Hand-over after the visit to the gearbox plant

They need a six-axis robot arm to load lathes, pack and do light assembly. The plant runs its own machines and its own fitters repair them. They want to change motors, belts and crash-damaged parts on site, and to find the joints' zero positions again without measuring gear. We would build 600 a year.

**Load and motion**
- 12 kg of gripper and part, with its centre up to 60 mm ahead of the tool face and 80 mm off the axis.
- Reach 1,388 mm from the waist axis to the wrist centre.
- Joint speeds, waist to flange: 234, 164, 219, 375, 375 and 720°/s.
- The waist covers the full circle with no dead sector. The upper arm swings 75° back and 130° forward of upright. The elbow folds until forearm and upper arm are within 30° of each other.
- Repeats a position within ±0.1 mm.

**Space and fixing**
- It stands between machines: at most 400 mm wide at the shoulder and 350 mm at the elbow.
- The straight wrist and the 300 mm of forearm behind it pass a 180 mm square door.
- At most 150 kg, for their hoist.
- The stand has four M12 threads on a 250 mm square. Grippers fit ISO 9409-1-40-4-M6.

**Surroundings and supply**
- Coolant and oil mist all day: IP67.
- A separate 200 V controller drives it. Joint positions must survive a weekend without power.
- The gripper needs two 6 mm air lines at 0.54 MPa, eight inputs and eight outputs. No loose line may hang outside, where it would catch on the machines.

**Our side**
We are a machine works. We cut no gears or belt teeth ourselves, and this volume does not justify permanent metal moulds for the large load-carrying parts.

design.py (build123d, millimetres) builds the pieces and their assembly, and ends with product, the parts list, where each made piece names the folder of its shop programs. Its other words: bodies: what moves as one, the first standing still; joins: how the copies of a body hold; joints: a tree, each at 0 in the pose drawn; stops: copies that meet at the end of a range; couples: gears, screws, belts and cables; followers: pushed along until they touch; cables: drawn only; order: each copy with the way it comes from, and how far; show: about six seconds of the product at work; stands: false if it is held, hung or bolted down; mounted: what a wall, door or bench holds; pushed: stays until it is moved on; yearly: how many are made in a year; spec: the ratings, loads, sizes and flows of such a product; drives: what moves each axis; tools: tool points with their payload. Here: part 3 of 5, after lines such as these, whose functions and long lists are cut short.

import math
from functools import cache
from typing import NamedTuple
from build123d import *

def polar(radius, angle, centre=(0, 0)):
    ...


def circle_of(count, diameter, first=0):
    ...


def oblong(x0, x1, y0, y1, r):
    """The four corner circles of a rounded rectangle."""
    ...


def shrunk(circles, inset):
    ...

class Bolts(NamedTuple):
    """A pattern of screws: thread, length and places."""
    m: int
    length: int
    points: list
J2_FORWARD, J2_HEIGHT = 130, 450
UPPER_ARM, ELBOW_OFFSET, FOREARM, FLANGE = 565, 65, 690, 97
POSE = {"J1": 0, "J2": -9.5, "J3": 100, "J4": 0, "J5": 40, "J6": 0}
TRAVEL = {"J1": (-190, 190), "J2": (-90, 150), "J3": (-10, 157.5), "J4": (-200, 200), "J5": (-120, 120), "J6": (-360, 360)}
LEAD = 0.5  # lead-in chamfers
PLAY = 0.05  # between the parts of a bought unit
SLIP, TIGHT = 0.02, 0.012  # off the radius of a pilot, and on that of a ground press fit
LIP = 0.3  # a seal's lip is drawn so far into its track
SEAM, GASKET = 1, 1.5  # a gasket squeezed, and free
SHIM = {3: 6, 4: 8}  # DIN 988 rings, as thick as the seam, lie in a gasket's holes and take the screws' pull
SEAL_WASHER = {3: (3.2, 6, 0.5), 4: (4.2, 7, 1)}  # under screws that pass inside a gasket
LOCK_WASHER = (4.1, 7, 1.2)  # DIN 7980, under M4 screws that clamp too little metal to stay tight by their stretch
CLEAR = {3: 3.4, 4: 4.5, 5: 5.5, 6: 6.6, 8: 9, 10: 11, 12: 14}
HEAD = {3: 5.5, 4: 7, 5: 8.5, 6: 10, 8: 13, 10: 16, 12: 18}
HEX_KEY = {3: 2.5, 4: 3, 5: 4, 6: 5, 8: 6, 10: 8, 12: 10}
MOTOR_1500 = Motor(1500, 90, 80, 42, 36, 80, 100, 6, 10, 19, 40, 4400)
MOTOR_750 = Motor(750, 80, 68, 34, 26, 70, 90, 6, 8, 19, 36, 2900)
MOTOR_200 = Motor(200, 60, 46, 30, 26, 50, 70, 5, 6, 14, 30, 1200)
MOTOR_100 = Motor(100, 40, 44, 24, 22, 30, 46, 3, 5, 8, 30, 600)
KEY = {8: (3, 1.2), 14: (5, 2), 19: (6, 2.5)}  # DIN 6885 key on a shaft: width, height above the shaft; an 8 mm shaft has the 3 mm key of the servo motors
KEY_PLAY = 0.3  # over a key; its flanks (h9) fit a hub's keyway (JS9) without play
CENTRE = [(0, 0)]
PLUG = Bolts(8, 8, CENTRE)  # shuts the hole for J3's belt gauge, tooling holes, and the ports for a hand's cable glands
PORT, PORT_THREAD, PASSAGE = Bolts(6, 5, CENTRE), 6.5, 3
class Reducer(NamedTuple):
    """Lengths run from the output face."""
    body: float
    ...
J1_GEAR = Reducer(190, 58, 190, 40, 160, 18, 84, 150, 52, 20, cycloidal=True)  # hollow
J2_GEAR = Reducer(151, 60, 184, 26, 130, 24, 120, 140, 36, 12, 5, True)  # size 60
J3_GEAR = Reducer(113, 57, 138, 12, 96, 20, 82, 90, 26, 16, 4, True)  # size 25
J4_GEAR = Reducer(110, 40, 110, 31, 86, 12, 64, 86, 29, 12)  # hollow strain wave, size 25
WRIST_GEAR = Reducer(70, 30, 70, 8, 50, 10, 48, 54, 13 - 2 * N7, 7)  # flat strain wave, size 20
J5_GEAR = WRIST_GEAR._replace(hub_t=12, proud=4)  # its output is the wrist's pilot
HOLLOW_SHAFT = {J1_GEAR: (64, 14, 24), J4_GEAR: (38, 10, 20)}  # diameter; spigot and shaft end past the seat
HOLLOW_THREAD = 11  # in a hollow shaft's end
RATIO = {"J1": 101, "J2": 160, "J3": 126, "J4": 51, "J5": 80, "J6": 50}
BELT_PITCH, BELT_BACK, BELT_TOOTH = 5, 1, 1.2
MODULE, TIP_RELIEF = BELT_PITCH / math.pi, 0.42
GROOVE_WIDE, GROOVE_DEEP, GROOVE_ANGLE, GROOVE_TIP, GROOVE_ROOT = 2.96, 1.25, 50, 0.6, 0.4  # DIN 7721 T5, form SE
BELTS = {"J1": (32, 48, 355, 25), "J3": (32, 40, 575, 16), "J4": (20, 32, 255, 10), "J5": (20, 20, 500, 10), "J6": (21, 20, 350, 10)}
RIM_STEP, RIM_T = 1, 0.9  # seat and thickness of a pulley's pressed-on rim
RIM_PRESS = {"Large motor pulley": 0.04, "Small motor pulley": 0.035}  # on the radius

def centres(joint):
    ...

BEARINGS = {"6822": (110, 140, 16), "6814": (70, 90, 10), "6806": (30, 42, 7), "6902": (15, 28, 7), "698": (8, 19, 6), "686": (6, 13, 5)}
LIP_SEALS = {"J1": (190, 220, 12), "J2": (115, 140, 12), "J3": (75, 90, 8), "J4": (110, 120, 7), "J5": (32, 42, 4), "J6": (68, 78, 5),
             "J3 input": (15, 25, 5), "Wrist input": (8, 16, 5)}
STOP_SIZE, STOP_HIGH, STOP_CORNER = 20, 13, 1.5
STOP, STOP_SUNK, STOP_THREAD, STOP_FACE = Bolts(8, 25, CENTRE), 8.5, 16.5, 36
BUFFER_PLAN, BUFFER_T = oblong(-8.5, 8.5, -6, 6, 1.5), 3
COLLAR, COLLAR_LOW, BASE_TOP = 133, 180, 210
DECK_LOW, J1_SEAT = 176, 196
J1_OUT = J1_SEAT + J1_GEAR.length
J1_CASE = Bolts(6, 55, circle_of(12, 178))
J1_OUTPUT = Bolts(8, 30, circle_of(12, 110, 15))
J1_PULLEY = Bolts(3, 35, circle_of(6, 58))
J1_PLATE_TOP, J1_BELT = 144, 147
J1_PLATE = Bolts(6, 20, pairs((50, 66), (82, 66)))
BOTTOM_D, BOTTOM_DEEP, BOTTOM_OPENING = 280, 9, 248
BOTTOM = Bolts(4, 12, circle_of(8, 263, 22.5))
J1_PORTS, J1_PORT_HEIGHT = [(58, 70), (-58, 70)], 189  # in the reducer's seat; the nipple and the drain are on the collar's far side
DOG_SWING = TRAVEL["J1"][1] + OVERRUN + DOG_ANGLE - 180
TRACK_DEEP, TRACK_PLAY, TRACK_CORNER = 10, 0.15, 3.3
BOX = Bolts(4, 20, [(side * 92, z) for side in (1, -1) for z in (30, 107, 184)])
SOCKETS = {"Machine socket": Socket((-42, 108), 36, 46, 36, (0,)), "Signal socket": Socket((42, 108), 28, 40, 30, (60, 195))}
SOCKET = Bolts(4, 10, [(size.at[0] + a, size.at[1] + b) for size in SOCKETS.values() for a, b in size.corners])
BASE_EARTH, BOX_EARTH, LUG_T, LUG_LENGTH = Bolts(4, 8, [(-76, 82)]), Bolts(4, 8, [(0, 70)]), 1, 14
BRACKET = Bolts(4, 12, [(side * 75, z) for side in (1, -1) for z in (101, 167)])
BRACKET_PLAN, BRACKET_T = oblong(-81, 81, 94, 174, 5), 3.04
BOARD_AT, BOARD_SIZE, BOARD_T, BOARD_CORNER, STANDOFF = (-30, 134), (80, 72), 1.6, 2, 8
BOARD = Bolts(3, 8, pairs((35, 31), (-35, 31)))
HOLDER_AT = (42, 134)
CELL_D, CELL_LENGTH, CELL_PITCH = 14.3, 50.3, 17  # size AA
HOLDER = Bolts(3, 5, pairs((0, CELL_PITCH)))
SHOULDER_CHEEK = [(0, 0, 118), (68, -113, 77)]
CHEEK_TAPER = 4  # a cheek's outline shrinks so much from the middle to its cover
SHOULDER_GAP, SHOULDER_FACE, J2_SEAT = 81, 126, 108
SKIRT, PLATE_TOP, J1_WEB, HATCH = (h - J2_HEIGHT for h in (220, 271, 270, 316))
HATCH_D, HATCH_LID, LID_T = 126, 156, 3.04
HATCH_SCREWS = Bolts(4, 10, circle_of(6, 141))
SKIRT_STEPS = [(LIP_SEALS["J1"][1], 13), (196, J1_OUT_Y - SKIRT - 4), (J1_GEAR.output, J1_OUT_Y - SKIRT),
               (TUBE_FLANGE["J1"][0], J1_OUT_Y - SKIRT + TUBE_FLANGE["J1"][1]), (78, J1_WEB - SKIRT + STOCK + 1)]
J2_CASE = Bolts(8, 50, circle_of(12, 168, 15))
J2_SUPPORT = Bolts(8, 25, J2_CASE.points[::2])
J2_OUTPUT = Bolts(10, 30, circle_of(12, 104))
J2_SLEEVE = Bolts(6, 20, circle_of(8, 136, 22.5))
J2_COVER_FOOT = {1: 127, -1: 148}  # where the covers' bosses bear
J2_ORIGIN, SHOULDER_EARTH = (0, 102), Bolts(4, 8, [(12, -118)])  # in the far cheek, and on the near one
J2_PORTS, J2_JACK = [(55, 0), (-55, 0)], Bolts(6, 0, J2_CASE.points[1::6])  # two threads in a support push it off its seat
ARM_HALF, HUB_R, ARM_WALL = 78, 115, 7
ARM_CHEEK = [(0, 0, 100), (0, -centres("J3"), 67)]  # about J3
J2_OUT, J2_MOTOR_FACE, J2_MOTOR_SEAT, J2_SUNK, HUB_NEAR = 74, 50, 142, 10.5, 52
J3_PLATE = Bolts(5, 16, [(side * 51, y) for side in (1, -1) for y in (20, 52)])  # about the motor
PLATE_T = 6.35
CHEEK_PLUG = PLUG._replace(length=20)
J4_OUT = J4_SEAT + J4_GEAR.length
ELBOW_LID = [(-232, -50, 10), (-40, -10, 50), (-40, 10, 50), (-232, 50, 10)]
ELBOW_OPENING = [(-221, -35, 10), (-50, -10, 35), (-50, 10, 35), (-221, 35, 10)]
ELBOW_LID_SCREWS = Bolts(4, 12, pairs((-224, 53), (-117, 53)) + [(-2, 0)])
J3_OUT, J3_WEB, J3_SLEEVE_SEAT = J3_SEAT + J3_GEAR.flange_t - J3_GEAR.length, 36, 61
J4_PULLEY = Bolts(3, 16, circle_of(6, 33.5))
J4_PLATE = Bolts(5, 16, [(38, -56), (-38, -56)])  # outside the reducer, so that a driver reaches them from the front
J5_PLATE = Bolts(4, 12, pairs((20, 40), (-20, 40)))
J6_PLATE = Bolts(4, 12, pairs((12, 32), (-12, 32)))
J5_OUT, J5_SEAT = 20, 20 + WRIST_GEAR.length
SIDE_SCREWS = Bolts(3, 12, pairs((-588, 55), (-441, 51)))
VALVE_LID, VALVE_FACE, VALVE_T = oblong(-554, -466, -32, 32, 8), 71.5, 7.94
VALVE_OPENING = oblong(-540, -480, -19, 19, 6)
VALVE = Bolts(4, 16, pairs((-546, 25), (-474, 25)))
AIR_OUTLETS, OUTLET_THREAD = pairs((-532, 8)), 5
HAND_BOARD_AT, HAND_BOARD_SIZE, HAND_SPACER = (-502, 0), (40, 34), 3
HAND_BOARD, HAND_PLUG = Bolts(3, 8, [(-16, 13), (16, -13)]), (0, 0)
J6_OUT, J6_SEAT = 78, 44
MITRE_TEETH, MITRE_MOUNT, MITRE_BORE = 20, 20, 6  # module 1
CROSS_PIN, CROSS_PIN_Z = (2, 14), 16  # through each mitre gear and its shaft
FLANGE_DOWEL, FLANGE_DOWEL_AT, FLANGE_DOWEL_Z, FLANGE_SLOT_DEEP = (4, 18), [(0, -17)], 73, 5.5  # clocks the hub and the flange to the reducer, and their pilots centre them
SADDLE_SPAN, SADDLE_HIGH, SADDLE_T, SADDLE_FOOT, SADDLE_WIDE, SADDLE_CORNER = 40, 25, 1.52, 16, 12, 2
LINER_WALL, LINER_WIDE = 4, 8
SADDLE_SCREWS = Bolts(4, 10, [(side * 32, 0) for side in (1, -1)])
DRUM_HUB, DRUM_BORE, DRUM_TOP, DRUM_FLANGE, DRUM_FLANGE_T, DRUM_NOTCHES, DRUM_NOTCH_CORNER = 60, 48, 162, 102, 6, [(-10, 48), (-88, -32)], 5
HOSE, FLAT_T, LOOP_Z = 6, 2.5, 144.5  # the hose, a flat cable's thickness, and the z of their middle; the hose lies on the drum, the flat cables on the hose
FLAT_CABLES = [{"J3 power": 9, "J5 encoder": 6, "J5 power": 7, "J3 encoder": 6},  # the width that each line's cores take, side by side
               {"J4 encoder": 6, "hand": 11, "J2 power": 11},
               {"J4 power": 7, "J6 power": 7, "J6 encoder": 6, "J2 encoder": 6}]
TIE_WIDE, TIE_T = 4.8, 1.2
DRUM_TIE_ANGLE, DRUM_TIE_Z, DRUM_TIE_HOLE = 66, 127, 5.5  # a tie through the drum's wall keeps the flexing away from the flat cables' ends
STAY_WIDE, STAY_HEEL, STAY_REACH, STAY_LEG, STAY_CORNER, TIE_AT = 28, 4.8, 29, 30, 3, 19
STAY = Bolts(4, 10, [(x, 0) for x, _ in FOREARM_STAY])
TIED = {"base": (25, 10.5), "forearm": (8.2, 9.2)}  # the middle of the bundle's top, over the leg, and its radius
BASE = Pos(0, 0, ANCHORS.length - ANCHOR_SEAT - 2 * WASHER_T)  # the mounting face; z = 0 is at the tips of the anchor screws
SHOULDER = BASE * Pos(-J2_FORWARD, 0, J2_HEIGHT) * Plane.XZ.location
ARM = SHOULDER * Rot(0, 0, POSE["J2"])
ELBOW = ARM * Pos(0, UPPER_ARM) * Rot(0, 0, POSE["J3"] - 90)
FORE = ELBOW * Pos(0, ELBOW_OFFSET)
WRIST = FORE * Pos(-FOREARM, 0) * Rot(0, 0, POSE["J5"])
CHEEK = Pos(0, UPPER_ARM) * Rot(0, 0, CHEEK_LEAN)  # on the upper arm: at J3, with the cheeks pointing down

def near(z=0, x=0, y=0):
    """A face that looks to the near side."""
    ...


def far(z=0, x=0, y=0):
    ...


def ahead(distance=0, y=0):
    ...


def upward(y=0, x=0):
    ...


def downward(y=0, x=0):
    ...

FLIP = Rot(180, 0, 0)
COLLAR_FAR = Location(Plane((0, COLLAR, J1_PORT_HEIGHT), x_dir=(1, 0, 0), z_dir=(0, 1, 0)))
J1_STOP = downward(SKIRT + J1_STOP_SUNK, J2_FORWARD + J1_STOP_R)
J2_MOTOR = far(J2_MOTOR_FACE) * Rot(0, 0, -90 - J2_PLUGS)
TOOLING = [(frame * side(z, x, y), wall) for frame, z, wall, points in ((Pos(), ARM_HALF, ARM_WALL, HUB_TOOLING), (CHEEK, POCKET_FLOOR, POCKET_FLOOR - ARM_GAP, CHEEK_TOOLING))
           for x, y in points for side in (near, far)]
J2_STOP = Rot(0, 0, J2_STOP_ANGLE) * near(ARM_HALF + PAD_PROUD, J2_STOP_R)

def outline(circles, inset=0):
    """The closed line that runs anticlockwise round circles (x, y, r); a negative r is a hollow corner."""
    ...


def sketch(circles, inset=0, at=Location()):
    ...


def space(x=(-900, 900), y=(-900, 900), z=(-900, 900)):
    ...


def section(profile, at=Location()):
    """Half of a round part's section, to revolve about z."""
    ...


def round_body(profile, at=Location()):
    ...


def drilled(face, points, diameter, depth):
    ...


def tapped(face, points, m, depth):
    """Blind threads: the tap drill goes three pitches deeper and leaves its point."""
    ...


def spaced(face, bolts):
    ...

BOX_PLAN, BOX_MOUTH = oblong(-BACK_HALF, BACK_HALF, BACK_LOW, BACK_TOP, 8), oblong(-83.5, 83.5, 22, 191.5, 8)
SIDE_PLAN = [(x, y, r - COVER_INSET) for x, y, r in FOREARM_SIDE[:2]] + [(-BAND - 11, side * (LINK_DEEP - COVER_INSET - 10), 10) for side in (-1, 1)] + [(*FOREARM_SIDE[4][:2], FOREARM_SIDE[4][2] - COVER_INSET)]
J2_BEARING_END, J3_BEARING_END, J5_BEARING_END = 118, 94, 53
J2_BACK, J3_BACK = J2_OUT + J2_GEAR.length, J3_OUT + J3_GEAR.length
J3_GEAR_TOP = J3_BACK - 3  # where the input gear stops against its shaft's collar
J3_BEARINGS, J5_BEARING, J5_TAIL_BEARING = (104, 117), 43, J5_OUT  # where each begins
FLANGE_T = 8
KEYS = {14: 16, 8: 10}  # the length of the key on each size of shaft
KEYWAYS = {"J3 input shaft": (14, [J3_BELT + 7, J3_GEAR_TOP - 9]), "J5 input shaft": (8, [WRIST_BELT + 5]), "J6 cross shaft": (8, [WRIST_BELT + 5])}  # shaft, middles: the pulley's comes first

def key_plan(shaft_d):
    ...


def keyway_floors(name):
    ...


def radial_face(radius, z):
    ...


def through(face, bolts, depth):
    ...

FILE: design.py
# ======== Pulleys and belts (a belt's edge on z = 0)

class Pulley(NamedTuple):
    teeth: int
    belt: float
    bore: float
    low: float = -0.5
    over: float = 0.5
    set_screw: tuple = None  # thread, length; it keeps a keyed pulley from sliding along its shaft
    rims: bool = False
    nose: float = 0  # a hub that bears on a bearing's inner ring
    gear: Reducer = None  # bolted to this reducer's hollow shaft
    bolts: Bolts = None

    @property
    def tip(self):
        return round(MODULE * self.teeth / 2 - TIP_RELIEF, 2)

    @property
    def rim_seat(self):
        return math.floor(self.tip - GROOVE_DEEP - 1.1)  # 20 and 21 teeth take the same rim

    @property
    def groove(self):
        """The corners of the groove on +x."""
        top, root = math.sqrt(self.tip ** 2 - GROOVE_WIDE ** 2 / 4), self.tip - GROOVE_DEEP
        floor = GROOVE_WIDE / 2 - (top - root) * math.tan(math.radians(GROOVE_ANGLE / 2))
        return [(top, -GROOVE_WIDE / 2), (root, -floor), (root, floor), (top, GROOVE_WIDE / 2)]

    @property
    def profile(self):
        bore, top = self.bore / 2, self.belt + self.over
        low = [(bore, self.low - RIM_STEP, 0.3), (self.rim_seat, self.low - RIM_STEP), (self.rim_seat, self.low)] if self.rims else [(bore, self.low, 0.3)]
        high = [(self.rim_seat, top), (self.rim_seat, top + RIM_STEP), (bore, top + RIM_STEP, 0.3)] if self.rims else [(bore, top, 0.3)]
        if self.nose:
            low = [(bore, -self.nose, 0.3), (bore + 2, -self.nose), (bore + 2, self.low)]
        if self.gear:
            pilot = HOLLOW_SHAFT[self.gear][0] / 2
            high = [(pilot, top, LEAD), (pilot, top - 3), (bore, top - 3)]
        return low + [(self.tip, self.low), (self.tip, top)] + high


PULLEYS = {
    "J1 motor pulley": Pulley(BELTS["J1"][0], BELTS["J1"][3], MOTOR_750.shaft, set_screw=(5, 12), rims=True),
    "Large motor pulley": Pulley(BELTS["J3"][0], BELTS["J3"][3], MOTOR_750.shaft, set_screw=(5, 12), rims=True),
    "Small motor pulley": Pulley(BELTS["J4"][0], BELTS["J4"][3], MOTOR_200.shaft, set_screw=(4, 6), rims=True),
    "Wrist pulley": Pulley(BELTS["J6"][1], BELTS["J6"][3], MOTOR_100.shaft, set_screw=(4, 6), rims=True),
    "J6 motor pulley": Pulley(BELTS["J6"][0], BELTS["J6"][3], MOTOR_100.shaft, set_screw=(4, 6), rims=True),  # a tooth more, for the turns that J5 adds
    "J1 pulley": Pulley(BELTS["J1"][1], BELTS["J1"][3], J1_GEAR.bore, -1, 3, gear=J1_GEAR, bolts=J1_PULLEY),
    "J3 pulley": Pulley(BELTS["J3"][1], BELTS["J3"][3], 14, set_screw=(5, 12), nose=3),
    "J4 pulley": Pulley(BELTS["J4"][1], BELTS["J4"][3], 27, -1, 3, gear=J4_GEAR, bolts=J4_PULLEY),
}


def toothed_bar(size):
    with BuildSketch(mode=Mode.PRIVATE) as bar:
        Circle(size.tip)
        with PolarLocations(0, size.teeth):
            Polygon(*size.groove, (size.tip + 1, 0), align=None, mode=Mode.SUBTRACT)
        fillet([v for v in bar.vertices() if math.hypot(v.X, v.Y) < size.tip - 0.5], GROOVE_ROOT)
        fillet([v for v in bar.vertices() if math.hypot(v.X, v.Y) > size.tip - 0.01], GROOVE_TIP)
    return bar.face()


def pulley(name):
    size = PULLEYS[name]
    with BuildPart() as wheel:
        extrude(near(-5) * toothed_bar(size), size.belt + 10, dir=(0, 0, 1))
        revolve(section([(r + (r == size.tip), *rest) for r, *rest in size.profile]), Axis.Z, mode=Mode.INTERSECT)
        if size.set_screw:
            width, high = KEY[size.bore]
            add(space(x=(-width / 2, width / 2), y=(0, size.bore / 2 + high + KEY_PLAY)), mode=Mode.SUBTRACT)
            drilled(radial_face(size.tip + 1, size.belt / 2), CENTRE, size.set_screw[0], size.tip + 1)
        if size.bolts:
            through(near(size.belt + size.over), size.bolts, size.belt + size.over - size.low)
    return wheel.part


def make_j1_motor_pulley():
    return pulley("J1 motor pulley")


def make_large_motor_pulley():
    return pulley("Large motor pulley")


def make_small_motor_pulley():
    return pulley("Small motor pulley")


def make_wrist_pulley():
    return pulley("Wrist pulley")


def make_j6_motor_pulley():
    return pulley("J6 motor pulley")


def make_j1_pulley():
    return pulley("J1 pulley")


def make_j3_pulley():
    return pulley("J3 pulley")


def make_j4_pulley():
    return pulley("J4 pulley")

def rim_profile(name):
    size = PULLEYS[name]
    bore, outside = size.rim_seat - RIM_PRESS[name], round(size.tip) + 2.5
    return [(bore, 0), (outside, 0), (outside, RIM_T), (bore, RIM_T)]


def rim(name):
    with BuildPart() as ring:
        revolve(section(rim_profile(name)), Axis.Z)
    return ring.part


def make_large_rim():
    return rim("Large motor pulley")


def make_small_rim():
    return rim("Small motor pulley")


def make_belt(joint):
    """From the reducer's pulley at the origin to the motor's on +x."""
    small, large, _, width = BELTS[joint]
    wheels = [(0, 0, round(MODULE * large / 2 - TIP_RELIEF, 2)), (centres(joint), 0, round(MODULE * small / 2 - TIP_RELIEF, 2))]
    with BuildPart() as belt:
        with BuildSketch():
            add(sketch(wheels, -BELT_BACK))
            add(sketch(wheels), mode=Mode.SUBTRACT)
            for run in outline(wheels).edges().filter_by(GeomType.LINE):
                count = int((run.length - 24) // BELT_PITCH) + 1
                along = Location(Plane(run @ 0.5, x_dir=(run % 0.5) * (-1 if (run @ 0.5).Y * (run % 0.5).X > 0 else 1), z_dir=(0, 0, 1)))
                with Locations(*[along * Pos((k - (count - 1) / 2) * BELT_PITCH, 0) for k in range(count)]):
                    Polygon((-1.4, -0.2), (1.4, -0.2), (0.9, BELT_TOOTH), (-0.9, BELT_TOOTH), align=None)
        extrude(amount=width)
    return belt.part


# ======== Plates and gaskets: outline, windows, holes and thickness

class Plate(NamedTuple):
    outline: list
    thickness: float
    windows: list = []  # cut with the outline
    taps: list = []  # (x, y, thread, depth); no depth: through
    drills: list = []  # (x, y, diameter)


def holes(bolts, at=(0, 0)):
    return [[(x + at[0], y + at[1], CLEAR[bolts.m] / 2)] for x, y in bolts.points]


def shim_holes(bolts):
    return [[(x, y, SHIM[bolts.m] / 2)] for x, y in bolts.points]


def motor_plate(motor, plan, bolts, thickness, slot_angle=0, at=(0, 0)):
    """About the motor's axis: its pilot, its four threads, and slots along the belt."""
    slots = [[(*polar(way * 1.5, slot_angle, (x + at[0], y + at[1])), CLEAR[bolts.m] / 2) for way in (1, -1)] for x, y in bolts.points]
    return Plate(plan, thickness, [[(0, 0, motor.pilot / 2 + 0.15)]] + slots, [(x, y, motor.m, None) for x, y in motor.points])


J1_X, J4_DROP = centres("J1"), centres("J4")
PLATES = {
    "Bottom plate": Plate([(0, 0, BOTTOM_D / 2 - 1)], LID_T, holes(BOTTOM)),
    "Hatch lid": Plate([(0, 0, HATCH_LID / 2)], LID_T, holes(HATCH_SCREWS)),
    "Board bracket": Plate(BRACKET_PLAN, BRACKET_T, holes(BRACKET), [(x + HOLDER_AT[0], y + HOLDER_AT[1], HOLDER.m, None) for x, y in HOLDER.points],
                           [(x + BOARD_AT[0], y + BOARD_AT[1], 4.2) for x, y in BOARD.points]),
    "Valve bay lid": Plate(VALVE_LID, VALVE_T, holes(VALVE), [(x, y, OUTLET_THREAD, None) for x, y in AIR_OUTLETS] + [(x + HAND_BOARD_AT[0], y, HAND_BOARD.m, 4.3) for x, y in HAND_BOARD.points]),
    "J1 motor plate": motor_plate(MOTOR_750, [(-32, -66, 10), (7, -66, 10), (34, -34, 8), (34, 34, 8), (7, 66, 10), (-32, 66, 10)], J1_PLATE, PLATE_T, at=(-J1_X, 0)),
    "J3 motor plate": motor_plate(MOTOR_750, [(0, 0, 53), (51, 20, 8), (51, 54, 9), (-51, 54, 9), (-51, 20, 8)], J3_PLATE, PLATE_T, 90),
    "J4 motor plate": motor_plate(MOTOR_200, [(-26, -26, 6), (26, -26, 6), (38, 3, 6.5), (38, 8, 6.5), (26, 26, 6), (-26, 26, 6), (-38, 8, 6.5), (-38, 3, 6.5)],
                                  J4_PLATE, PLATE_T, 90, (0, J4_DROP)),
    "J5 motor plate": motor_plate(MOTOR_200, oblong(-32, 32, -46.5, 46.5, 6), J5_PLATE, PLATE_T),
    "J6 motor plate": motor_plate(MOTOR_100, oblong(-23, 23, -39, 39, 6), J6_PLATE, PLATE_T),
    "Bottom gasket": Plate([(0, 0, BOTTOM_D / 2 - 1)], GASKET, [[(0, 0, BOTTOM_OPENING / 2)]] + shim_holes(BOTTOM)),
    "Box gasket": Plate(shrunk(BOX_PLAN, 1), GASKET, [BOX_MOUTH] + shim_holes(BOX)),
    "Hatch gasket": Plate([(0, 0, HATCH_LID / 2)], GASKET, [[(0, 0, HATCH_D / 2)]] + shim_holes(HATCH_SCREWS)),
    "Shoulder cover gasket": Plate(shrunk(SHOULDER_CHEEK, CHEEK_TAPER + 0.3), GASKET, [shrunk(SHOULDER_CHEEK, CHEEK_TAPER + 4.5)]),
    "Elbow cover gasket": Plate(shrunk(ARM_CHEEK, CHEEK_TAPER + 0.3), GASKET, [shrunk(ARM_CHEEK, CHEEK_TAPER + 4.5)]),
    "Elbow lid gasket": Plate(shrunk(ELBOW_LID, 0.5), GASKET, [ELBOW_OPENING] + shim_holes(ELBOW_LID_SCREWS)),
    "Forearm cover gasket": Plate(shrunk(SIDE_PLAN, 0.3), GASKET, [[(-FOREARM, 0, 42.6), (-582, -38, 10), (-456, -38, 10), (-456, 38, 10), (-582, 38, 10)]] + shim_holes(SIDE_SCREWS)),
    "Valve bay gasket": Plate(VALVE_LID, GASKET, [VALVE_OPENING] + shim_holes(VALVE)),
    "Buffer": Plate(BUFFER_PLAN, BUFFER_T),
    "Saddle liner": Plate(oblong(-SADDLE_SPAN / 2, SADDLE_SPAN / 2, 0, SADDLE_HIGH, SADDLE_CORNER), LINER_WIDE,
                          [oblong(LINER_WALL - SADDLE_SPAN / 2, SADDLE_SPAN / 2 - LINER_WALL, LINER_WALL, SADDLE_HIGH - LINER_WALL, 4)]),
}


def plate(name):
    size = PLATES[name]
    top = near(size.thickness)
    with BuildPart() as part:
        extrude(sketch(size.outline), size.thickness)
        extrude([sketch(window) for window in size.windows], size.thickness, dir=(0, 0, 1), mode=Mode.SUBTRACT)
        for x, y, m, depth in size.taps:
            tapped(top, [(x, y)], m, depth) if depth else drilled(top, [(x, y)], m, size.thickness)
        for x, y, diameter in size.drills:
            drilled(top, [(x, y)], diameter, size.thickness)
    return part.part


def make_bottom_plate():
    return plate("Bottom plate")


def make_hatch_lid():
    return plate("Hatch lid")


def make_board_bracket():
    return plate("Board bracket")


def make_valve_bay_lid():
    return plate("Valve bay lid")


def make_j1_motor_plate():
    return plate("J1 motor plate")


def make_j3_motor_plate():
    return plate("J3 motor plate")


def make_j4_motor_plate():
    return plate("J4 motor plate")


def make_j5_motor_plate():
    return plate("J5 motor plate")


def make_j6_motor_plate():
    return plate("J6 motor plate")


def make_bottom_gasket():
    return plate("Bottom gasket")


def make_box_gasket():
    return plate("Box gasket")


def make_hatch_gasket():
    return plate("Hatch gasket")


def make_shoulder_cover_gasket():
    return plate("Shoulder cover gasket")


def make_elbow_cover_gasket():
    return plate("Elbow cover gasket")


def make_elbow_lid_gasket():
    return plate("Elbow lid gasket")


def make_forearm_cover_gasket():
    return plate("Forearm cover gasket")


def make_valve_bay_gasket():
    return plate("Valve bay gasket")


def make_buffer():
    return plate("Buffer")


def make_saddle_liner():
    return plate("Saddle liner")


def make_saddle():
    """A strap that holds the harness down beside a joint"""
    width, height, t = SADDLE_SPAN, SADDLE_HIGH, SADDLE_T
    leg, foot = (width + t) / 2, width / 2 + t + SADDLE_FOOT
    with BuildPart() as strap:
        with BuildSketch(Plane.XZ):
            with BuildLine():
                FilletPolyline((-foot, t / 2), (-leg, t / 2), (-leg, height + t / 2), (leg, height + t / 2), (leg, t / 2), (foot, t / 2), radius=1.5 * t)
            trace(line_width=t)
        extrude(amount=SADDLE_WIDE / 2, both=True)
        extrude(sketch(oblong(-foot, foot, -SADDLE_WIDE / 2, SADDLE_WIDE / 2, SADDLE_CORNER)), height + t, mode=Mode.INTERSECT)
        through(near(t), SADDLE_SCREWS, t)
    return strap.part


def make_harness_bracket():
    """An angle, to whose leg the harness is tied"""
    t = SADDLE_T
    with BuildPart() as angle:
        with BuildSketch(Plane.YZ):
            with BuildLine():
                FilletPolyline((-STAY_HEEL, t / 2), (STAY_REACH - t / 2, t / 2), (STAY_REACH - t / 2, STAY_LEG), radius=1.5 * t)
            trace(line_width=t)
        extrude(amount=STAY_WIDE / 2, both=True)
        fillet(angle.edges().filter_by(Axis.Z).group_by(Axis.Y)[0] + angle.edges().filter_by(Axis.Y).group_by(Axis.Z)[-1], STAY_CORNER)
        through(near(t), STAY, t)
    return angle.part


def board(size, bolts):
    with BuildPart() as part:
        with BuildSketch():
            RectangleRounded(*size, BOARD_CORNER)
            with Locations(*bolts.points):
                Circle(1.6, mode=Mode.SUBTRACT)
        extrude(amount=BOARD_T)
    return part.part


def make_encoder_board():
    return board(BOARD_SIZE, BOARD)


def make_hand_board():
    return board(HAND_BOARD_SIZE, HAND_BOARD)


# ======== Bought units, modelled to their sizes

def revolved(profile):
    with BuildPart() as part:
        revolve(section(profile), Axis.Z)
    return part.part


def plug_box(motor, side, z0, z1, low=0.36):
    """A plug's body, beside the brake and inside the motor's square."""
    x0, x1 = sorted((side * 0.02 * motor.square, side * 0.22 * motor.square))
    return space(x=(x0, x1), y=(low * motor.square, 0.49 * motor.square), z=(z0, z1))


def make_stator(motor):
    """Frame, winding and power plug. The flange's face lies on z = 0, the shaft points to +z."""
    corner, bore, journal = motor.bolt_circle / 2 + CLEAR[motor.m] / 2 + 2, 0.25 * motor.square, motor.shaft / 2 + PLAY
    with BuildPart() as stator:
        with BuildSketch():
            Rectangle(motor.square, motor.square)
            Circle(corner + 1.5, mode=Mode.INTERSECT)
        extrude(amount=-motor.stator)
        with BuildSketch(Plane.XY.offset(-motor.flange)):
            with PolarLocations(motor.bolt_circle / 2 + 10, 4, 45):
                SlotCenterToCenter(20, HEAD[motor.m] + 1.5)
        extrude(amount=-motor.stator, mode=Mode.SUBTRACT)
        add(plug_box(motor, -1, -motor.stator - 0.2 * motor.square, -motor.stator))
        revolve(section([(0, 0), (motor.pilot / 2 - SLIP, 0), (motor.pilot / 2 - SLIP, 2.5, 0.3), (0, 2.5)]), Axis.Z)
        revolve(section([(0, 3), (journal, 3), (journal, -10), (bore, -10), (bore, 8 - motor.stator), (journal, 8 - motor.stator), (journal, -motor.stator), (0, -motor.stator)]), Axis.Z, mode=Mode.SUBTRACT)
        drilled(near(), motor.points, CLEAR[motor.m], motor.flange)
    return stator.part


def make_rotor(motor):
    """Shaft, magnets, brake disc and code disc."""
    r, magnets, disc = motor.shaft / 2, 0.25 * motor.square - 0.5, -motor.stator - motor.brake / 2
    end, (width, high) = -motor.stator - motor.brake - 8, KEY[motor.shaft]
    with BuildPart() as rotor:
        revolve(section([(0, motor.shaft_length), (r, motor.shaft_length, LEAD), (r, -10.1), (magnets, -10.1), (magnets, 8.1 - motor.stator), (r, 8.1 - motor.stator), (r, disc + 2), (magnets, disc + 2),
                         (magnets, disc - 2), (r, disc - 2), (r, end + 1), (0.2 * motor.square, end + 1), (0.2 * motor.square, end), (0, end)]), Axis.Z)
        add(space(x=(-width / 2, width / 2), y=(0, r + high), z=(12, motor.shaft_length - 2)))
        if motor is MOTOR_1500:
            drilled(near(motor.shaft_length), [(0, 0)], 6, 15)
    return rotor.part


def make_brake(motor):
    r, room, top, low = motor.shaft / 2 + 0.5, 0.25 * motor.square + 0.5, -motor.stator, -motor.stator - motor.brake
    middle = (top + low) / 2
    return revolved([(r, top), (0.355 * motor.square, top), (0.355 * motor.square, low), (r, low), (r, middle - 2.3), (room, middle - 2.3), (room, middle + 2.3), (r, middle + 2.3)])


def make_encoder(motor):
    top, outside = -motor.stator - motor.brake, 0.31 * motor.square
    with BuildPart() as encoder:
        revolve(section([(0, top - motor.encoder), (outside, top - motor.encoder, 2), (outside, top), (outside - 2, top), (outside - 2, top - 10), (0, top - 10)]), Axis.Z)
        add([plug_box(motor, 1, top - 5, top, 0.27), plug_box(motor, 1, top, -motor.stator - 2)])
    return encoder.part


def race(radius, middle):
    """The V in which crossed rollers run."""
    return [(radius, middle - 2), (radius + 2, middle), (radius, middle + 2)]


O_RINGS = {"J1 case": (97.5, 5), "J1 output": (47, 2), "J2 output": (43.5, 2), "J2 cap": (74.5, 2), "J3 output": (42, 2), "J3 input": (47.5, 1.5),
           "J4 case": (56.25, 2.5), "J5 output": (22, 1), "J6 output": (22, 1)}  # mean radius, cord
SQUEEZE = 0.2


def groove(face, name):
    radius, cord = O_RINGS[name]
    half = 0.68 * cord
    add(round_body([(radius - half, 0), (radius + half, 0), (radius + half, (SQUEEZE - 1) * cord), (radius - half, (SQUEEZE - 1) * cord)], face), mode=Mode.SUBTRACT)


def make_o_ring(name):
    with BuildPart() as ring:
        Torus(O_RINGS[name][0], O_RINGS[name][1] / 2)
    return ring.part


def make_gear_case(gear, bolts, o_ring=None, threads=False, sunk=0):
    """A reducer's case: the outer ring of its bearing, and its rigid ring. The output face lies on z = 0, the input toward +z."""
    body, length, ring = gear.body / 2 - SLIP, gear.length, gear.output / 2 + PLAY
    flange = [(body, length - gear.flange_t), (gear.flange / 2, length - gear.flange_t), (gear.flange / 2, length)] if gear.flange > gear.body else [(body, length)]
    teeth = length - 4 - gear.wave_t
    with BuildPart() as case:
        revolve(section([(ring, gear.proud), (body, gear.proud, LEAD), *flange, (gear.mouth / 2, length), (gear.mouth / 2, length - 2.5), (gear.cup / 2 + PLAY, length - 2.5), (gear.cup / 2 + PLAY, teeth), (ring, teeth),
                         *race(ring, gear.hub_t / 2 + 1)[::-1]]), Axis.Z)
        drilled(near(length), bolts.points, bolts.m if threads else CLEAR[bolts.m], 9 if threads else length if sunk else gear.flange_t)
        if sunk:
            drilled(near(gear.proud + sunk), bolts.points, HEAD[bolts.m] + 0.3, sunk)
        if o_ring:
            groove(near(length), o_ring)
    return case.part


OUTPUT_THREAD = {J1_GEAR: 16, J2_GEAR: 19, J3_GEAR: 16, J4_GEAR: 11.5, J5_GEAR: 9.5, WRIST_GEAR: 9.5}


def make_gear_output(gear, bolts, o_ring, dowels=()):
    """The output flange with the flexible cup, or with the cycloidal carrier."""
    bore, cup, end = gear.bore / 2, gear.cup / 2, gear.length - 3
    inside = [(bore, end)] if gear.cycloidal else [(cup - 1, end), (cup - 1, gear.hub_t + 1), (bore, gear.hub_t + 1)]
    with BuildPart() as output:
        revolve(section([(bore, 0), (gear.output / 2 - SLIP, 0, LEAD), *race(gear.output / 2 - SLIP, gear.hub_t / 2 + 1), (gear.output / 2 - SLIP, gear.hub_t), (cup, gear.hub_t), (cup, end), *inside]), Axis.Z)
        drilled(FLIP, bolts.points, bolts.m, OUTPUT_THREAD[gear])
        groove(FLIP, o_ring)
        if dowels:
            drilled(Rot(0, 180, 0), dowels, FLANGE_DOWEL[0], J6_OUT - FLANGE_DOWEL_Z)
    return output.part


def make_wave_generator(gear, bore):
    """It is pressed on the input shaft; J5's is dished, which leaves room for that shaft's bearing."""
    top, low, cam = gear.length - 3, gear.length - 3 - gear.wave_t, gear.cup / 2 - 1 - PLAY
    if gear is J5_GEAR:
        hub = J5_BEARING - 1 - J5_OUT
        return revolved([(bore / 2, hub - gear.wave_t), (bore, hub - gear.wave_t), (bore, low), (cam, low), (cam, top), (13.5, top), (13.5, hub), (bore / 2, hub)])
    return revolved([(bore / 2, low), (cam, low), (cam, top), (bore / 2, top)])


def make_j3_input_gear():
    """It is keyed to the input shaft, and pressed lightly against its collar."""
    top, outside, (width, high) = J3_GEAR_TOP - J3_OUT, J3_GEAR.bore / 2 - PLAY, KEY[14]
    with BuildPart() as gear:
        revolve(section([(7, top - J3_GEAR.wave_t), (outside, top - J3_GEAR.wave_t), (outside, top), (7, top, LEAD)]), Axis.Z)
        add(space(x=(-width / 2, width / 2), y=(0, 7 + high + KEY_PLAY)), mode=Mode.SUBTRACT)
    return gear.part


J2_PINION = (58, 122)


def make_j2_input_gear():
    width, high = KEY[MOTOR_1500.shaft]
    start, end, floor = J2_PINION[0] - J2_OUT, J2_PINION[1] - J2_OUT, J2_MOTOR_FACE + MOTOR_1500.shaft_length - J2_OUT
    r = MOTOR_1500.shaft / 2 + SLIP
    with BuildPart() as gear:
        revolve(section([(r, start, LEAD), (J2_GEAR.bore / 2 - 2, start), (J2_GEAR.bore / 2 - 2, end - 14), (J2_GEAR.bore / 2 - PLAY, end - 14), (J2_GEAR.bore / 2 - PLAY, end), (3.3, end), (3.3, floor), (r, floor)]), Axis.Z)
        add(space(x=(-width / 2, width / 2), y=(0, r + high + KEY_PLAY), z=(start, floor)), mode=Mode.SUBTRACT)
    return gear.part


def make_hollow_housing(gear, bolts, ports):
    """A hollow reducer's housing, with its grease ports; a strain wave's has its flexible hat."""
    (shaft_d, spigot, _), length, ring, cup = HOLLOW_SHAFT[gear], gear.length, gear.output / 2 + PLAY, gear.cup / 2
    front, journal = length - gear.flange_t, shaft_d / 2 + PLAY
    hat = [(cup, length + 2)] if gear.cycloidal else [(cup - 1, length + 2), (cup - 1, gear.hub_t + 1), (cup, gear.hub_t + 1)]
    with BuildPart() as housing:
        revolve(section([(ring, front), (gear.body / 2, front, 1), (gear.body / 2, length), (gear.mouth / 2 - SLIP, length), (gear.mouth / 2 - SLIP, length + spigot, LEAD), (journal, length + spigot),
                         (journal, length + 2), *hat, (cup, length - 3), (ring, length - 3), *race(ring, front + 7)[::-1]]), Axis.Z)
        through(near(length), bolts, gear.flange_t)
        drilled(near(length), ports, PASSAGE, 7)
        for x, y in ports:
            drilled(Rot(0, 0, math.degrees(math.atan2(y, x))) * radial_face(math.hypot(x, y), length - 4.5), CENTRE, PASSAGE - 0.5, math.hypot(x, y) - ring + 2)
    return housing.part


def make_hollow_output(gear, bolts, o_ring=None):
    journal, outside = HOLLOW_SHAFT[gear][0] / 2 + PLAY, gear.output / 2 - SLIP
    with BuildPart() as output:
        revolve(section([(journal, 0), (outside, 0, LEAD), *race(outside, gear.length - gear.flange_t + 7), (outside, gear.length - 4), (gear.cup / 2 + PLAY, gear.length - 4), (gear.cup / 2 + PLAY, gear.hub_t), (journal, gear.hub_t)]), Axis.Z)
        drilled(FLIP, bolts.points, bolts.m, OUTPUT_THREAD[gear])
        if o_ring:
            groove(FLIP, o_ring)
    return output.part


def make_hollow_shaft(gear, bolts):
    """The hollow input shaft, with its eccentrics or its wave generator."""
    (shaft_d, _, past), low = HOLLOW_SHAFT[gear], gear.hub_t + 0.1
    r, end, cam = shaft_d / 2 - SLIP, gear.length + past, gear.cup / 2 - (0 if gear.cycloidal else 1) - PLAY
    with BuildPart() as part:
        revolve(section([(gear.bore / 2, 2), (r, 2), (r, low), (r + 3, low), (r + 3, low + 1), (cam, low + 1), (cam, low + gear.wave_t), (r + 3, low + gear.wave_t), (r + 3, gear.length + 1.9), (r, gear.length + 1.9),
                         (r, end, 0.3), (gear.bore / 2, end)]), Axis.Z)
        drilled(near(end), bolts.points, bolts.m, HOLLOW_THREAD)
    return part.part


def tooth_gap(teeth, backlash, top):
    """The flank of a module 1 gap on +x, from the root up to the radius top, as (radius, half angle)."""
    pitch, alpha = teeth / 2, math.radians(20)
    base, root = pitch * math.cos(alpha), pitch - 1.25

    def half(r):
        a = math.acos(min(base / r, 1))
        return math.degrees((math.pi / 2 + backlash) / (2 * pitch) - math.tan(alpha) + alpha + math.tan(a) - a)

    return [(r, half(r)) for r in (root, (root + top) / 2, top)]


def make_mitre_gear():
    """Module 1; the cone's apex lies on the origin."""
    pitch, lean = MITRE_TEETH / 2, math.sqrt(0.5)
    toe, tip, root = 0.68, (pitch + lean, pitch - lean), (pitch - 1.4 * lean, pitch + 1.4 * lean)
    virtual = pitch / lean
    back_cone = Location(Plane((0, 0, 2 * pitch), x_dir=(lean, 0, -lean), z_dir=(lean, 0, lean)))
    flank = tooth_gap(2 * virtual, 0.1, virtual + 1.4)
    gap = back_cone * Wire.make_polygon([polar(r, a) for r, a in flank] + [polar(r, -a) for r, a in flank[::-1]])
    cutter = Solid.make_loft([Wire.make_polygon([Vector(v) * f for v in (e @ 0 for e in gap.order_edges())]) for f in (0.6, 1.05)], ruled=True)
    with BuildPart() as gear:
        revolve(section([(MITRE_BORE / 2, root[1] * toe), (root[0] * toe, root[1] * toe), (tip[0] * toe, tip[1] * toe), tip, (8, 2 * pitch - 8), (8, MITRE_MOUNT - 0.5), (5.5, MITRE_MOUNT - 0.5), (5.5, MITRE_MOUNT), (MITRE_BORE / 2, MITRE_MOUNT)]), Axis.Z)
        with PolarLocations(0, MITRE_TEETH):
            add(cutter, mode=Mode.SUBTRACT)
        drilled(radial_face(9, CROSS_PIN_Z), CENTRE, CROSS_PIN[0], 18)
    return gear.part


def make_bearing_ring(size, inner):
    bore, outside, width = BEARINGS[size]
    land, dip = (bore + 0.32 * (outside - bore)) / 2, 0.08 * (outside - bore)
    track = [(land, width * 0.3), (land - dip, width / 2), (land, width * 0.7)]
    if inner:
        return revolved([(bore / 2, 0, 0.3), (land, 0), *track, (land, width), (bore / 2, width, 0.3)])
    return revolved([(land + 0.25, 0), (outside / 2, 0, 0.3), (outside / 2, width, 0.3), (land + 0.25, width), *[(r + PLAY, z) for r, z in track[::-1]]])


def make_lip_seal(joint):
    """Its back lies on z = 0."""
    shaft_r, outside, width = LIP_SEALS[joint][0] / 2, LIP_SEALS[joint][1] / 2, LIP_SEALS[joint][2]
    wall = (outside - shaft_r) / 4
    return revolved([(shaft_r + wall, 0), (outside, 0, 0.3), (outside, width), (outside - wall, width), (outside - wall, wall), (shaft_r + 2 * wall, wall), (shaft_r + 1.2 * wall, 0.85 * width),
                     (shaft_r - LIP, 0.8 * width), (shaft_r - LIP, 0.65 * width)])


def hex_socket(top, across, depth):
    extrude(Plane.XY.offset(top) * Face(Wire.make_polygon(circle_of(6, across / math.cos(math.radians(30))))), -depth, mode=Mode.SUBTRACT)


@cache
def make_cap_screw(m, length):
    with BuildPart() as screw:
        revolve(section([(0, -length), (m / 2, -length, min(0.12 * m, 0.6)), (m / 2, 0), (HEAD[m] / 2, 0), (HEAD[m] / 2, m, 0.09 * m), (0, m)]), Axis.Z)
        hex_socket(m, HEX_KEY[m], 0.55 * m)
    return screw.part


@cache
def make_button_screw(m, length):
    with BuildPart() as screw:
        revolve(section([(0, -length), (m / 2, -length, 0.12 * m), (m / 2, 0), (0.95 * m, 0), (0.95 * m, 0.08 * m), (0.86 * m, 0.22 * m), (0.39 * m, 0.55 * m), (0, 0.55 * m)]), Axis.Z)
        hex_socket(0.55 * m, m / 2 + 0.5, 0.33 * m)
    return screw.part


@cache
def make_set_screw(m, length):
    with BuildPart() as screw:
        revolve(section([(0, -length), (m / 2, -length, min(0.12 * m, 0.6)), (m / 2, 0), (0, 0)]), Axis.Z)
        hex_socket(0, m / 2, min(0.39 * length, 0.6 * m))
    return screw.part


def make_grease_nipple():
    with BuildPart() as nipple:
        with BuildSketch():
            RegularPolygon(3.5, 6, major_radius=False)
        extrude(amount=3)
        revolve(section([(0, -PORT.length), (PORT.m / 2, -PORT.length, LEAD), (PORT.m / 2, 0), (0, 0)]), Axis.Z)
        revolve(section([(0, 3), (3, 3), (1, 1.5), (1, -PORT.length), (0, -PORT.length)]), Axis.Z, mode=Mode.SUBTRACT)
    return nipple.part


def make_key(shaft_d):
    with BuildPart() as key:
        extrude(sketch(key_plan(shaft_d)), KEY[shaft_d][0])
    return key.part


def make_ring(bore, outside, thickness):
    return revolved([(bore / 2, 0), (outside / 2, 0), (outside / 2, thickness), (bore / 2, thickness)])


def make_dowel(diameter, length):
    return revolved([(0, 0), (diameter / 2, 0, diameter / 10), (diameter / 2, length, diameter / 10), (0, length)])


def make_earth_lug():
    """A ring terminal, with its barrel toward -y."""
    with BuildPart() as lug:
        extrude(sketch([(0, 0, 4), (0, 2 - LUG_LENGTH, 2)]), LUG_T)
        add(space(x=(-2, 2), y=(-LUG_LENGTH, -7), z=(0, 4)))
        drilled(near(LUG_T), CENTRE, 4.3, LUG_T)
    return lug.part


def make_cable_tie(where):
    """Round the leg of a harness bracket and the bundle on it."""
    rise, radius = TIED[where]
    loop = [(side * STAY_WIDE / 2, STAY_REACH - SADDLE_T / 2, SADDLE_T / 2) for side in (-1, 1)] + [(0, STAY_REACH + rise, radius)]
    with BuildPart() as tie:
        extrude(sketch(loop, -TIE_T, near(TIE_AT)) - sketch(loop, 0, near(TIE_AT)), TIE_WIDE)
    return tie.part


def make_drum_tie():
    """Through the drum's wall, round the hose and the flat cables, and back over the drum's rim: x runs outward, y along J2."""
    inside, outside = math.sqrt(DRUM_BORE ** 2 - TIE_WIDE ** 2) / 2, DRUM_HUB / 2 + HOSE + len(FLAT_CABLES) * FLAT_T
    half = max(sum(widths.values()) for widths in FLAT_CABLES) / 2
    wall = oblong(inside, DRUM_HUB / 2, DRUM_TIE_Z + TIE_T / 2, DRUM_TOP, LEAD)
    loop = wall[:2] + oblong(DRUM_HUB / 2, outside, LOOP_Z - half, LOOP_Z + half, LEAD)[1:3] + wall[2:]
    with BuildPart() as tie:
        extrude(sketch(loop, -TIE_T) - sketch(loop), TIE_WIDE / 2, both=True)
    return tie.part


SOCKET_FLANGE, SOCKET_BACK = 3, 16


def make_socket(name):
    size = SOCKETS[name]
    shell, mouth = size.hole / 2 - 0.2, size.hole - 6
    with BuildPart() as socket:
        with BuildSketch():
            RectangleRounded(size.square, size.square, 4)
            with Locations(*size.corners):
                Circle(CLEAR[SOCKET.m] / 2, mode=Mode.SUBTRACT)
        extrude(amount=SOCKET_FLANGE)
        revolve(section([(0, -SOCKET_BACK), (shell, -SOCKET_BACK, 1), (shell, 11, 0.8), (0, 11)]), Axis.Z)
        drilled(near(11), CENTRE, mouth, 7)
        add([Rot(0, 0, angle) * space(x=(-1.5, 1.5), y=(mouth / 2 - 2, mouth / 2 + 1), z=(3, 11)) for angle in size.keys])
        drilled(near(4), CENTRE + [point for ring in (1, 2, 3) for point in circle_of(6 * ring, mouth * ring / 4)], mouth / 20, 6)
    return socket.part


def make_air_fitting(m, thread, hexagon, high, tail=0):
    """A push-in fitting for 6 mm hose; with a tail, it takes hose on both sides of the wall."""
    with BuildPart() as fitting:
        with BuildSketch():
            RegularPolygon(hexagon / 2, 6, major_radius=False)
        extrude(amount=high - 3)
        revolve(section([(0, -thread - tail), *([(4.8, -thread - tail), (4.8, -thread)] if tail else []), (m / 2, -thread), (m / 2, 0), (4.5, 0), (4.5, high), (0, high)]), Axis.Z)
        drilled(near(high), [(0, 0)], 2.5, high + thread + tail)
        drilled(near(high), [(0, 0)], 6.1, high - 2)
        if tail:
            drilled(far(thread + tail), [(0, 0)], 6.1, tail)
    return fitting.part


CELL_AXIS = 4 + CELL_D / 2
CELLS = [Location(Plane((-CELL_LENGTH / 2, (k - 1.5) * CELL_PITCH, CELL_AXIS), z_dir=(1, 0, 0))) for k in range(4)]


def make_cell_holder():
    """A floor with two end walls that carry the contacts, and two pairs of clips for each cell."""
    with BuildPart() as holder:
        with BuildSketch():
            Rectangle(CELL_LENGTH + 5, 4 * CELL_PITCH + 2)
        extrude(amount=CELL_AXIS + 4)
        add(space(x=(-CELL_LENGTH / 2, CELL_LENGTH / 2), z=(2, 50)), mode=Mode.SUBTRACT)
        for cell in CELLS:
            for start in (8, CELL_LENGTH - 16):
                y = cell.position.Y
                add(space(x=(start - CELL_LENGTH / 2, start + 8 - CELL_LENGTH / 2), y=(y - CELL_D / 2 - 0.8, y + CELL_D / 2 + 0.8), z=(1, CELL_AXIS + 2.8)))
            add(cell * Solid.make_cylinder(CELL_D / 2, CELL_LENGTH), mode=Mode.SUBTRACT)
        through(near(2), HOLDER, 2)
    return holder.part


def make_cell():
    return revolved([(0, 0), (CELL_D / 2, 0, 0.45), (CELL_D / 2, 49.1, 0.45), (2.55, 49.1), (2.55, CELL_LENGTH), (0, CELL_LENGTH)])


# ======== Where each copy stands: piece -> [(body, place)]

PLACES = {}
SCREWS = {}  # piece -> (standard, thread, length)


def stand(name, body, *places):
    """Adds copies of a piece to a body, and gives their names."""
    there = PLACES.setdefault(name, [])
    there += [(body, place) for place in places]
    return [f"{name}-{k + 1}" for k in range(len(there) - len(places), len(there))]


def way(face):
    return [round(v, 6) for v in face.z_axis.direction]


def spot(frame, x=0, y=0, z=0):
    return (frame * Pos(x, y, z)).position


def level(height, x=0):
    """A face that looks up, so high above the foot's underside."""
    return BASE * Pos(x, 0, height)


def put(copies, face=None, travel=0):
    """A step of the assembly: the copies come in against the face's z."""
    return {"put": copies, "from": way(face), "travel": travel} if face else {"put": copies}


def fit(name, body, place, travel, face=None):
    return put(stand(name, body, place), face or place, travel)


def built(name, steps, face, travel):
    """Steps on the bench, and then the whole goes in."""
    return [{"group": name, "steps": steps}, put(["@" + name], face, travel)]


def screws(body, face, bolts, travel=0, standard="ISO4762"):
    # Screws go in with thread locker, which also seals the plugs and the threads that reach the inside; it is no join of its own
    name = f"{ {'ISO4762': 'Cap screw', 'ISO7380': 'Button screw', 'ISO4026': 'Set screw'}[standard]} M{bolts.m}x{bolts.length}"
    SCREWS[name] = (standard, bolts.m, bolts.length)
    return put(stand(name, body, *spaced(face, bolts)), face, travel or bolts.length + 25)


JOINS, JOINTS, COUPLES = [], [], []


def joined(step, host, how):
    JOINS.extend([copy, host, how] for copy in step["put"])
    return step


def last(name):
    return f"{name}-{len(PLACES[name])}"


def bearing(size, place, inner_body, outer_body, housing, side=1):
    """Presses a bearing, whose z begins at place, into the housing from that side."""
    step = put(stand(f"Bearing {size} outer ring", outer_body, place) + stand(f"Bearing {size} inner ring", inner_body, place), place if side > 0 else place * FLIP, 30)
    JOINS.append([step["put"][0], housing, "press"])
    return step


def spindle(shaft_name, body, place, size, seat_place, housing_body, housing, side=1):
    """On the bench a bearing is pressed onto a shaft from that side, against its collar; then the two are pressed into the housing from the other side."""
    steps = [put(stand(shaft_name, body, place)), {**bearing(size, seat_place, body, housing_body, housing, side), "travel": 50}]
    return built(f"{body} spindle", steps, place * FLIP if side > 0 else place, 60)


def on_journal(size, journal, back=0):
    JOINS.append([f"Bearing {size} inner ring-{len(PLACES[f'Bearing {size} inner ring']) - back}", journal, "press"])


def o_ring(name, body, face):
    radius, cord = O_RINGS[name]
    return fit(f"O-ring {2 * radius - cord:g}x{cord:g}", body, face * near((SQUEEZE - 1) * cord / 2), 15)


def gasket(name, body, face, host, travel=60):
    # The foam is self-adhesive on one side. Machined faces that are bolted metal to metal get liquid gasket, which has no piece
    return joined(fit(name, body, face, travel), host, "glue")


def shims(body, face, bolts, travel=60):
    return put(stand(f"Shim M{bolts.m}", body, *spaced(face, bolts)), face, travel)


def sealed_screws(body, face, bolts):
    return [put(stand(f"Sealing washer M{bolts.m}", body, *spaced(face, bolts)), face, 40), screws(body, face * near(SEAL_WASHER[bolts.m][2]), bolts)]


def locked_screws(body, face, bolts, travel=0):
    return [put(stand("Lock washer M4", body, *spaced(face, bolts)), face, travel or 30), screws(body, face * near(LOCK_WASHER[2]), bolts, travel)]


def plugged(body, face, plug=PORT, travel=0):
    return screws(body, face, plug, travel, "ISO4026")


def greased(body, inlet, drain):
    return [fit("Grease nipple", body, inlet, 20), plugged(body, drain, travel=20)]


def lip_seal(name, body, back, housing):
    """Presses a seal into the housing, with its lip toward the grease."""
    return joined(fit(f"{name} lip seal", body, back, 30, back * FLIP), housing, "press")


def stop_block(body, face, travel):
    steps = [put(stand("Stop block", body, face))]
    steps += [joined(fit("Buffer", body, face * near(STOP_HIGH / 2) * flank, 15), last("Stop block"), "glue") for flank in (upward(STOP_SIZE / 2), downward(-STOP_SIZE / 2))]
    return built(f"stop {len(PLACES['Stop block'])}", steps, face, travel) + [screws(body, face * near(STOP_HIGH - STOP_SUNK), STOP, travel)]


def keyed(shaft_name, body, place, keyway=0):
    shaft_d = KEYWAYS[shaft_name][0]
    return fit(f"Key {KEY[shaft_d][0]}x{KEYS[shaft_d]}", body, place * keyway_floors(shaft_name)[keyway], 8)


def hinge(name, on, moves, face, travel=None, **words):
    JOINTS.append({"name": name, "type": "hinge", "on": on, "moves": moves, "at": list(face.position), "axis": way(face), **({"range": travel} if travel else {}), **words})

def wheel(name, body, place, travel=40, rims=None):
    """A pulley goes on its shaft and is locked; a motor's pulley takes two rims first."""
    size = PULLEYS[name]
    steps = [fit(name, body, place, travel)]
    if rims:
        rings = [joined(fit(rims, body, place * at, 20), last(name), "press") for at in (near(size.belt + size.over), far(-size.low))]
        steps = built(f"{body} pulley", [put([last(name)]), *rings], place, travel)
    return steps + [screws(body, place * radial_face(size.bore / 2 + size.set_screw[1], size.belt / 2), Bolts(*size.set_screw, CENTRE), size.tip + 5, "ISO4026")]


def motor(joint, size, body, place):
    name = f"Motor {size.watts} W"
    copies = [stand(f"{name} {part}", f"{joint} rotor" if part == "rotor" else body, place)[0] for part in ("stator", "rotor", "brake", "encoder")]
    MOTORS[joint] = (size, body, place, copies)
    hinge(f"{joint} rotor", body, f"{joint} rotor", place)
    return put(copies)


def motor_unit(joint, size, body, face, turn, pulley_name, rims, belt_z, length):
    """A motor with its plate and pulley, built on the bench; the plate lies on the face, and turn sets the plugs."""
    place = face * Rot(0, 0, turn)
    steps = [motor(joint, size, body, place), fit(f"{joint} motor plate", body, face, 50), screws(body, place * far(size.flange), Bolts(size.m, length, size.points), size.stator + 20)]
    steps += wheel(pulley_name, f"{joint} rotor", place * near(belt_z), rims=rims)
    DRIVING[joint] = last(pulley_name)
    return steps


def belt(joint, body, place, driven, follows, face=None):
    """The belt is endless, and the motor's slots tension it. With a face, it goes on at the bench: over the pulley's rim where its loop is wide, and then back into the teeth."""
    copy = stand(f"{joint} belt", body, place)[0]
    COUPLES.append({"follows": f"{joint} rotor", "drive": follows, "between": [DRIVING[joint], driven], "belt": copy})
    if face:
        return {"put": [copy], "path": [[45 * v for v in place.x_axis.direction], [40 * v for v in way(face)]]}
    # Where both pulleys lie open, it is wound on with the motor slid in
    return {"put": [copy], "in_place": "wound"}


INPUTS = {"J1": "eccentric shaft", "J2": "input gear", "J3": "input gear", "J4": "wave generator", "J5": "wave generator", "J6": "wave generator"}


def reducer(joint, ratio, fixed, output, wave, axis, against):
    """The three parts of a reducer, each as (body, place); its input turns on the body against."""
    parts = ("case", "output", INPUTS[joint])
    copies = [stand(f"{joint} reducer {part}", body, place)[0] for part, (body, place) in zip(parts, (fixed, output, wave))]
    if wave[0] == f"{joint} input":
        hinge(wave[0], against, wave[0], axis)
    COUPLES.append({"follows": wave[0], "drive": joint, "ratio": ratio, "between": [copies[2], copies[1]], "unit": True})
    return put(copies)


MOTORS, DRIVING = {}, {}
UP, DOWN = BASE, FLIP
CHEEKS = ARM * CHEEK
FORK_AXIS = FORE * Pos(-FOREARM, 0)
for name, on, moves, face in (("J1", "base", "shoulder", level(J1_OUT)), ("J2", "shoulder", "upper arm", SHOULDER), ("J3", "upper arm", "elbow", ELBOW),
                              ("J4", "elbow", "forearm", FORE * ahead(J4_OUT)), ("J5", "forearm", "wrist", WRIST), ("J6", "wrist", "flange", WRIST * ahead(J6_OUT))):
    hinge(name, on, moves, face, [limit - POSE[name] for limit in TRAVEL[name]])


def waist_steps():
    gear, plate_face = level(J1_OUT) * FLIP, level(J1_PLATE_TOP - PLATE_T, J1_X)
    hatch = SHOULDER * upward(HATCH, J2_FORWARD)
    steps = [put(stand("Base", "base", BASE))]
    steps += built("J1 gear", [
        reducer("J1", -RATIO["J1"], ("base", gear), ("shoulder", gear), ("J1 input", gear), UP, "base"),
        fit("J1 pulley", "J1 input", level(J1_BELT), 40, DOWN),
        screws("J1 input", level(J1_BELT + PULLEYS["J1 pulley"].low) * FLIP, J1_PULLEY),
        fit("J1 cable tube", "shoulder", level(J1_OUT), 130),
        o_ring("J1 output", "shoulder", level(J1_OUT))], UP, 120)
    # The O-ring is pushed into the 4 mm gap between the case and the wall of its recess, which squeezes it by a fifth
    steps += [screws("base", level(J1_SEAT + J1_GEAR.flange_t), J1_CASE), joined(fit("O-ring 190x5", "base", level(J1_SEAT + O_RINGS["J1 case"][1] / 2), 70), "Base-1", "press")]
    drive = motor_unit("J1", MOTOR_750, "base", plate_face, -90, "J1 motor pulley", "Large rim", J1_BELT - J1_PLATE_TOP + PLATE_T, 14)
    steps += built("J1 motor", drive + [belt("J1", "base", level(J1_BELT), "J1 pulley-1", "J1 input", UP)], DOWN, 190)
    steps += [screws("base", level(J1_PLATE_TOP - PLATE_T) * FLIP, J1_PLATE, 170), *greased("base", *[BASE * COLLAR_FAR * Pos(x, 0) for x, _ in J1_PORTS])]
    steps.append(fit("J1 dog", "J1 dog", level(BASE_TOP - TRACK_DEEP), 30))
    hinge("J1 dog", "base", "J1 dog", level(BASE_TOP), [-DOG_SWING, DOG_SWING])
    seal = SHOULDER * upward(SKIRT + SKIRT_STEPS[0][1] - LIP_SEALS["J1"][2], J2_FORWARD)
    steps += built("turret", [put(stand("Shoulder", "shoulder", SHOULDER)), lip_seal("J1", "shoulder", seal, "Shoulder-1"), *stop_block("shoulder", SHOULDER * J1_STOP, 40)], UP, 80)
    return steps + [
        screws("shoulder", SHOULDER * upward(J1_WEB, J2_FORWARD), J1_OUTPUT, 330),
        gasket("Hatch gasket", "shoulder", hatch, "Shoulder-1", 260), shims("shoulder", hatch, HATCH_SCREWS, 260),
        fit("Hatch lid", "shoulder", hatch * near(SEAM), 260),
        screws("shoulder", hatch * near(SEAM + LID_T), HATCH_SCREWS, 270, "ISO7380")]


def pivot_steps(joint, inner, outer, sleeve_face, sleeve_bolts, size, end, support_face, support_bolts, travel):
    """The near side of J2 or J3: inner and outer are (body, frame) of the two links."""
    (moving, at), (fixed, frame) = inner, outer
    start = end - BEARINGS[size][2]
    steps = [fit(f"{joint} sleeve", moving, at, travel), screws(moving, at * near(sleeve_face), sleeve_bolts, travel)]
    # The bearing is pressed home in its support, and then slides onto the sleeve
    steps += built(f"{joint} support bearing", [
        put(stand(f"{joint} support", fixed, frame)),
        bearing(size, frame * near(start), moving, fixed, f"{joint} support-1", -1),
        lip_seal(joint, fixed, frame * near(start - LIP_SEALS[joint][2]), f"{joint} support-1")], frame, 60)
    return steps + [screws(fixed, frame * near(support_face), support_bolts)]


def shoulder_steps():
    cap, rotor = SHOULDER * far(), ARM * J2_MOTOR * near(J2_OUT - J2_MOTOR_FACE)
    steps = built("arm", [put(stand("Upper arm", "upper arm", ARM)), *[plugged("upper arm", ARM * face, CHEEK_PLUG if wall > ARM_WALL else PLUG) for face, wall in TOOLING]], UP, 260)
    steps += built("J2 gear", [
        reducer("J2", -RATIO["J2"], ("shoulder", SHOULDER * far(J2_OUT)), ("upper arm", ARM * far(J2_OUT)), ("J2 rotor", rotor), None, None),
        o_ring("J2 output", "upper arm", ARM * near(-J2_OUT)),
        o_ring("J2 cap", "shoulder", SHOULDER * far(J2_BACK))], cap, 110)
    steps.append(screws("upper arm", ARM * near(-J2_MOTOR_FACE - J2_SUNK), J2_OUTPUT, 260))
    place = ARM * J2_MOTOR
    steps += [
        {**motor("J2", MOTOR_1500, "upper arm", place), "from": way(ARM), "travel": 260},
        screws("upper arm", place * far(MOTOR_1500.flange), Bolts(MOTOR_1500.m, 20, MOTOR_1500.points), 230),
        screws("J2 rotor", ARM * far(J2_PINION[1]), Bolts(6, 45, CENTRE), 90),
        fit("J2 grease cap", "shoulder", cap, 50),
        screws("shoulder", SHOULDER * far(J2_BACK + FLANGE_T), J2_CASE),
        *greased("shoulder", *[SHOULDER * far(J2_COVER_FOOT[-1], *point) for point in J2_PORTS]), plugged("shoulder", SHOULDER * far(SHOULDER_FACE, *J2_ORIGIN))]
    steps += pivot_steps("J2", ("upper arm", ARM), ("shoulder", SHOULDER), J2_OUT + FLANGE_T, J2_SLEEVE, "6822", J2_BEARING_END, J2_SEAT + 10, J2_SUPPORT, 100)
    return steps + [joined(fit("J2 cable drum", "upper arm", ARM, 30), "J2 sleeve-1", "glue")] + stop_block("upper arm", ARM * J2_STOP, 100)
